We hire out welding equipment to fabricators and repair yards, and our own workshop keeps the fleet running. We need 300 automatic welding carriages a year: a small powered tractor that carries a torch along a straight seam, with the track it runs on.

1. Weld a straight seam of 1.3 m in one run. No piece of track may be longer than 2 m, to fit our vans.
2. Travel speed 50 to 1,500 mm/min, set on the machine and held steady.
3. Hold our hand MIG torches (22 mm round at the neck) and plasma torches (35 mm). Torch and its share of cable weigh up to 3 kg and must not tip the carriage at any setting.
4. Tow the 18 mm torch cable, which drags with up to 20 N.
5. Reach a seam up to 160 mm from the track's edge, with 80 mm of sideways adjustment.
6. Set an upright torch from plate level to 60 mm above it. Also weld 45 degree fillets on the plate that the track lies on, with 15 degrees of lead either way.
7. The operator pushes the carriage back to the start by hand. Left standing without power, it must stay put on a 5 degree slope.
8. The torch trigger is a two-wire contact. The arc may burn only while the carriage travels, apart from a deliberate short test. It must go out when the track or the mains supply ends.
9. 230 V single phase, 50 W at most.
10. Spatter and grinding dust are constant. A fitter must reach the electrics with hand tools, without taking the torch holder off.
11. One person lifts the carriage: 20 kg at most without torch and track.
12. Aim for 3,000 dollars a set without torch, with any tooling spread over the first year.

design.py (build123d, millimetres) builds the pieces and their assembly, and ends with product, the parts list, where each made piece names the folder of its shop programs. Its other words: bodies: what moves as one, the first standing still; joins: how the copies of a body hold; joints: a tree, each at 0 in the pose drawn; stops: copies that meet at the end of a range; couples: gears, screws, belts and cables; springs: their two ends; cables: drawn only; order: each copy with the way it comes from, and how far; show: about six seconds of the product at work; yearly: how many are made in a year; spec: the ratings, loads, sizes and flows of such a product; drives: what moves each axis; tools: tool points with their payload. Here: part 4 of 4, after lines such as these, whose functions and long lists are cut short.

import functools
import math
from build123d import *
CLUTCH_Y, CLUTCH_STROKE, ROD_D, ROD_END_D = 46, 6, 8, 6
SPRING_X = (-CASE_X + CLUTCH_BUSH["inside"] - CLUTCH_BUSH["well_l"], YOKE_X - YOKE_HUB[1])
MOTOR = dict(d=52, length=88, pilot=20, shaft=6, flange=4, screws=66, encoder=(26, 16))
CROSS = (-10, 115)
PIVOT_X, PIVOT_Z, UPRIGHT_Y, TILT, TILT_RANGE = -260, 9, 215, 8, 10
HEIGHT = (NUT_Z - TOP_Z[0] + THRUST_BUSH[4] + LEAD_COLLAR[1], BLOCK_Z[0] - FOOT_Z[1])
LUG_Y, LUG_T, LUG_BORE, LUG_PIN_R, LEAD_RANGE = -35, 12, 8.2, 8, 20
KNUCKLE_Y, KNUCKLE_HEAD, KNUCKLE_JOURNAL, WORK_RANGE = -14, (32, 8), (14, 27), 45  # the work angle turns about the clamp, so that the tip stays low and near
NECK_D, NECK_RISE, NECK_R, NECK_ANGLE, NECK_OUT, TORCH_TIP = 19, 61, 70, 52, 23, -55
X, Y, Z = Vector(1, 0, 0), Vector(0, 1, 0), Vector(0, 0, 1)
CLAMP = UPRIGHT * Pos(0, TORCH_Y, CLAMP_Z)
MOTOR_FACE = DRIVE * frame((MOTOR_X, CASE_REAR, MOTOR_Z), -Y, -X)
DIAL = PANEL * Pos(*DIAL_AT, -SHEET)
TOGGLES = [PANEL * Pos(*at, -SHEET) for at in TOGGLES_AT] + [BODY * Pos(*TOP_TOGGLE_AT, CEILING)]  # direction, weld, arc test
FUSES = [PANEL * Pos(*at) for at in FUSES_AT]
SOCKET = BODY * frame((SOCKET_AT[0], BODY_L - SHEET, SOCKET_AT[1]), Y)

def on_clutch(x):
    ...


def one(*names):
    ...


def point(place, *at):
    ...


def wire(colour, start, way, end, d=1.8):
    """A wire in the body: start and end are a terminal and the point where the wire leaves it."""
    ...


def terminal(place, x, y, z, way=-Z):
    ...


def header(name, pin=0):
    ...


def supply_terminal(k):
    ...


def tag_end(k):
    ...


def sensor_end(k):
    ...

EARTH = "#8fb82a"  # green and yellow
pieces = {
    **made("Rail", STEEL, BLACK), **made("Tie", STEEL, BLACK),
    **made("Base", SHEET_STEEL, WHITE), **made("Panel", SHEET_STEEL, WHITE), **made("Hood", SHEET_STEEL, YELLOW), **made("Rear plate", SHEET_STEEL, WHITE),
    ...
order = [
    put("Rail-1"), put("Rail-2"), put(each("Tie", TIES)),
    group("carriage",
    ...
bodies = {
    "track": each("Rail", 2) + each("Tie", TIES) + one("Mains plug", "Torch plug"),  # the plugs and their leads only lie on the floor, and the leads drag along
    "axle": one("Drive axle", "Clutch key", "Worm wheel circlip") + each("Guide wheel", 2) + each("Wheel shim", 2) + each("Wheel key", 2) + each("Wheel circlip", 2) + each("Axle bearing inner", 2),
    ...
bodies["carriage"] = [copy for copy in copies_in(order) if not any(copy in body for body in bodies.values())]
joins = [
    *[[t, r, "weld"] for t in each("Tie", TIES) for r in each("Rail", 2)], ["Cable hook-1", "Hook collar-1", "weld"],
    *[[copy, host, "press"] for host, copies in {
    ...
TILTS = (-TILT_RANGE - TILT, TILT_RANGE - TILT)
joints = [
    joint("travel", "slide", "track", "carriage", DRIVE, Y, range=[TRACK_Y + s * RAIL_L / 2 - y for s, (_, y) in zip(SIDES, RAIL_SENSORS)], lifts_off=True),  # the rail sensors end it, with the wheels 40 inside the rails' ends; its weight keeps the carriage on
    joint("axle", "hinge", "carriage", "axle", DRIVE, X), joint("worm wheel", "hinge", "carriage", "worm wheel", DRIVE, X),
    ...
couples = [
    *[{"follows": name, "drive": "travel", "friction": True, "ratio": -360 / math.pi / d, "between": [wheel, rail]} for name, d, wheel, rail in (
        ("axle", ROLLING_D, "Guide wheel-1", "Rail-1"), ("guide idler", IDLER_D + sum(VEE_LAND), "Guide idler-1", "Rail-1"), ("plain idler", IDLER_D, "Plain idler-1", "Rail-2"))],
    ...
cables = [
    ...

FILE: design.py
    wire(EARTH, tag_end(5), [(91, 252, 28), (88, 300, 38), (80, 345, 52)], tag_end(8)),
    wire("red", supply_terminal(4), [(-14, 260, 38), (-12, 215, 64), (20, 160, 78), (60, 112, 76)], terminal(FUSES[1], -3.5, 0, -38)),
    wire("red", terminal(FUSES[1], 3.5, 0, -38), [(66, 120, 72), (26, 165, 72), (-26, 230, 70)], header("supply", -2)),
    wire("black", supply_terminal(3), [(-25, 262, 36), (-29, 246, 56)], header("supply", 2)),
    *[wire(colour, terminal(MOTOR_FACE, x, 0, -MOTOR["length"] - 6, -Z / 2), way, header("motor", pin))
      for colour, x, pin, way in (("red", 17, -4, [(-4, 244, 48), (-18, 246, 64)]), ("black", -17, 4, [(40, 246, 50), (12, 244, 62), (-6, 247, 69)]))],
    wire("grey", terminal(MOTOR_FACE, 0, 0, -MOTOR["length"] - MOTOR["encoder"][1], -Z / 2), [(27, 256, 44), (30, 249, 58)], header("encoder"), 3),
    *[wire(colour, terminal(TOGGLES[0], x, y, -28, -Z / 3), [(0.8 * pin, 70, 66), (0.7 * pin - 4, 110, 76 + pin / 3), (-30, 215, 87 + pin)], header("direction", pin))
      for colour, x, y, pin in (("red", 0, -5.25, -7.9), ("orange", -9.5, -5.25, -4), ("black", 0, 5.25, 0), ("violet", -9.5, 5.25, 4), ("green", 9.5, 5.25, 7.9))],
    wire("orange", terminal(TOGGLES[0], -9.5, -5.25, -28, -Z / 4), [(0, 47, 54.5)], terminal(TOGGLES[0], 9.5, -5.25, -28, -Z / 4), 1.2),
    *[wire(colour, terminal(DIAL, 7.5 * k, -21, -3.8, -Z), [(5 * k - 8, 85, 97), (-25, 150, 112 + 2.5 * k)], header("dial", 2 * k), 1.4) for colour, k in (("yellow", -1), ("white", 0), ("grey", 1))],
    *[wire("grey", terminal(TOGGLES[1], x, 5.25, -28), [(70 + pin, 130, 66), (40 + pin, 205, 112)], header("weld", pin), 1.4) for x, pin in ((0, -1.25), (9.5, 1.25))],
    *[wire("white", terminal(TOGGLES[2], x, 5.25, -28), [(66 + pin, 165, 92), (68 + pin, 235, 78), (66 + pin, 250, 112), (62 + pin, 200, 128), (56 + pin, 165, 112), (50 + pin, 200, 92), (40 + pin, 232, 118)], header("test", pin), 1.4)
      for x, pin in ((0, -1), (9.5, 1))],
    *[wire("white", terminal(SOCKET, x, 0, -12), [(76 + pin, 318, 42), (84 + pin, 285, 58), (72 + pin, 256, 100)], header("trigger", pin), 1.4) for x, pin in ((-3.8, -1.5), (3.8, 1.5))],
    wire("black", sensor_end(0), [(82, 13, 48), (87, 20, 60), (89, 60, 60), (89, 135, 64), (66, 215, 86)], header("front"), 3),
    wire("black", sensor_end(1), [(82, 335, 34), (80, 290, 32), (62, 254, 52), (50, 246, 72)], header("rear"), 3),
    wire("black", sensor_end(2), [(-26, 108, 92), (-38, 190, 102)], header("clutch"), 3),
]

product = {
    "name": "Automatic welding carriage",
    "yearly": 300,
    "pieces": pieces,
    "bodies": bodies,
    "joins": joins,
    "joints": joints,
    "stops": [{"joint": name, "at": at, "between": one(*pair)} for name, ends, pair in (
        ("cross", CROSS, ("Cross arm", "Stop screw")), ("tilt", TILTS, ("Swivel pin", "Cross arm")), ("work angle", (-WORK_RANGE, WORK_RANGE), ("Knuckle pin", "Slide foot")),
        ("lead angle", (-LEAD_RANGE, LEAD_RANGE), ("Lead pin", "Knuckle")), ("height", HEIGHT[:1], ("Lead screw", "Lead nut")), ("height", HEIGHT[1:], ("Slide foot", "Slide block")),
        ("clutch", [CLUTCH_STROKE], ("Clutch yoke", "Clutch bush"))) for at in ends],
    "couples": couples,
    "springs": [{"copy": "Clutch spring-1", "from": ["carriage", point(on_clutch(SPRING_X[0]))], "to": ["yoke", point(on_clutch(SPRING_X[1]))]}],
    "cables": cables,
    "order": order,
    # Motor and gearing give the axle 3 N m at 0.8 A and 6 at the current limit, and the second worm locks itself. The pull is what the knurled rims grip: 35 N at the rails, 23 N at the cable hook.
    "drives": [{"joint": "axle", "by": one("Motor", "Motor shaft"), "rated": 3, "peak": 6, "speed": 37, "brake": False}],
    "tools": [{"on": "Torch clamp-1", "at": point(CLAMP, 0, 0, TORCH_TIP), "payload_kg": 3}],
    "show": [{"move": {"height knob": 4800, "torch turn": -90}, "seconds": 1}, {"move": {"cross knob": 500, "tilt": -TILT}, "seconds": 0.7},
             {"move": {"cross knob": 60, "work angle": WORK_RANGE, "lead angle": 10}, "seconds": 0.8}, {"move": {"height knob": -3600}, "seconds": 0.7},
             {"move": {"speed dial": -60, "direction switch": 13, "weld switch": 13}, "seconds": 0.4}, {"move": {"travel": -750}, "seconds": 3, "steady": True}],
    "spec": {"grams": 18500, "volts": 230, "watts": 50, "loads": [{"on": "Torch clamp-1", "newtons": 30, "way": [0, 0, -1]}]},
}
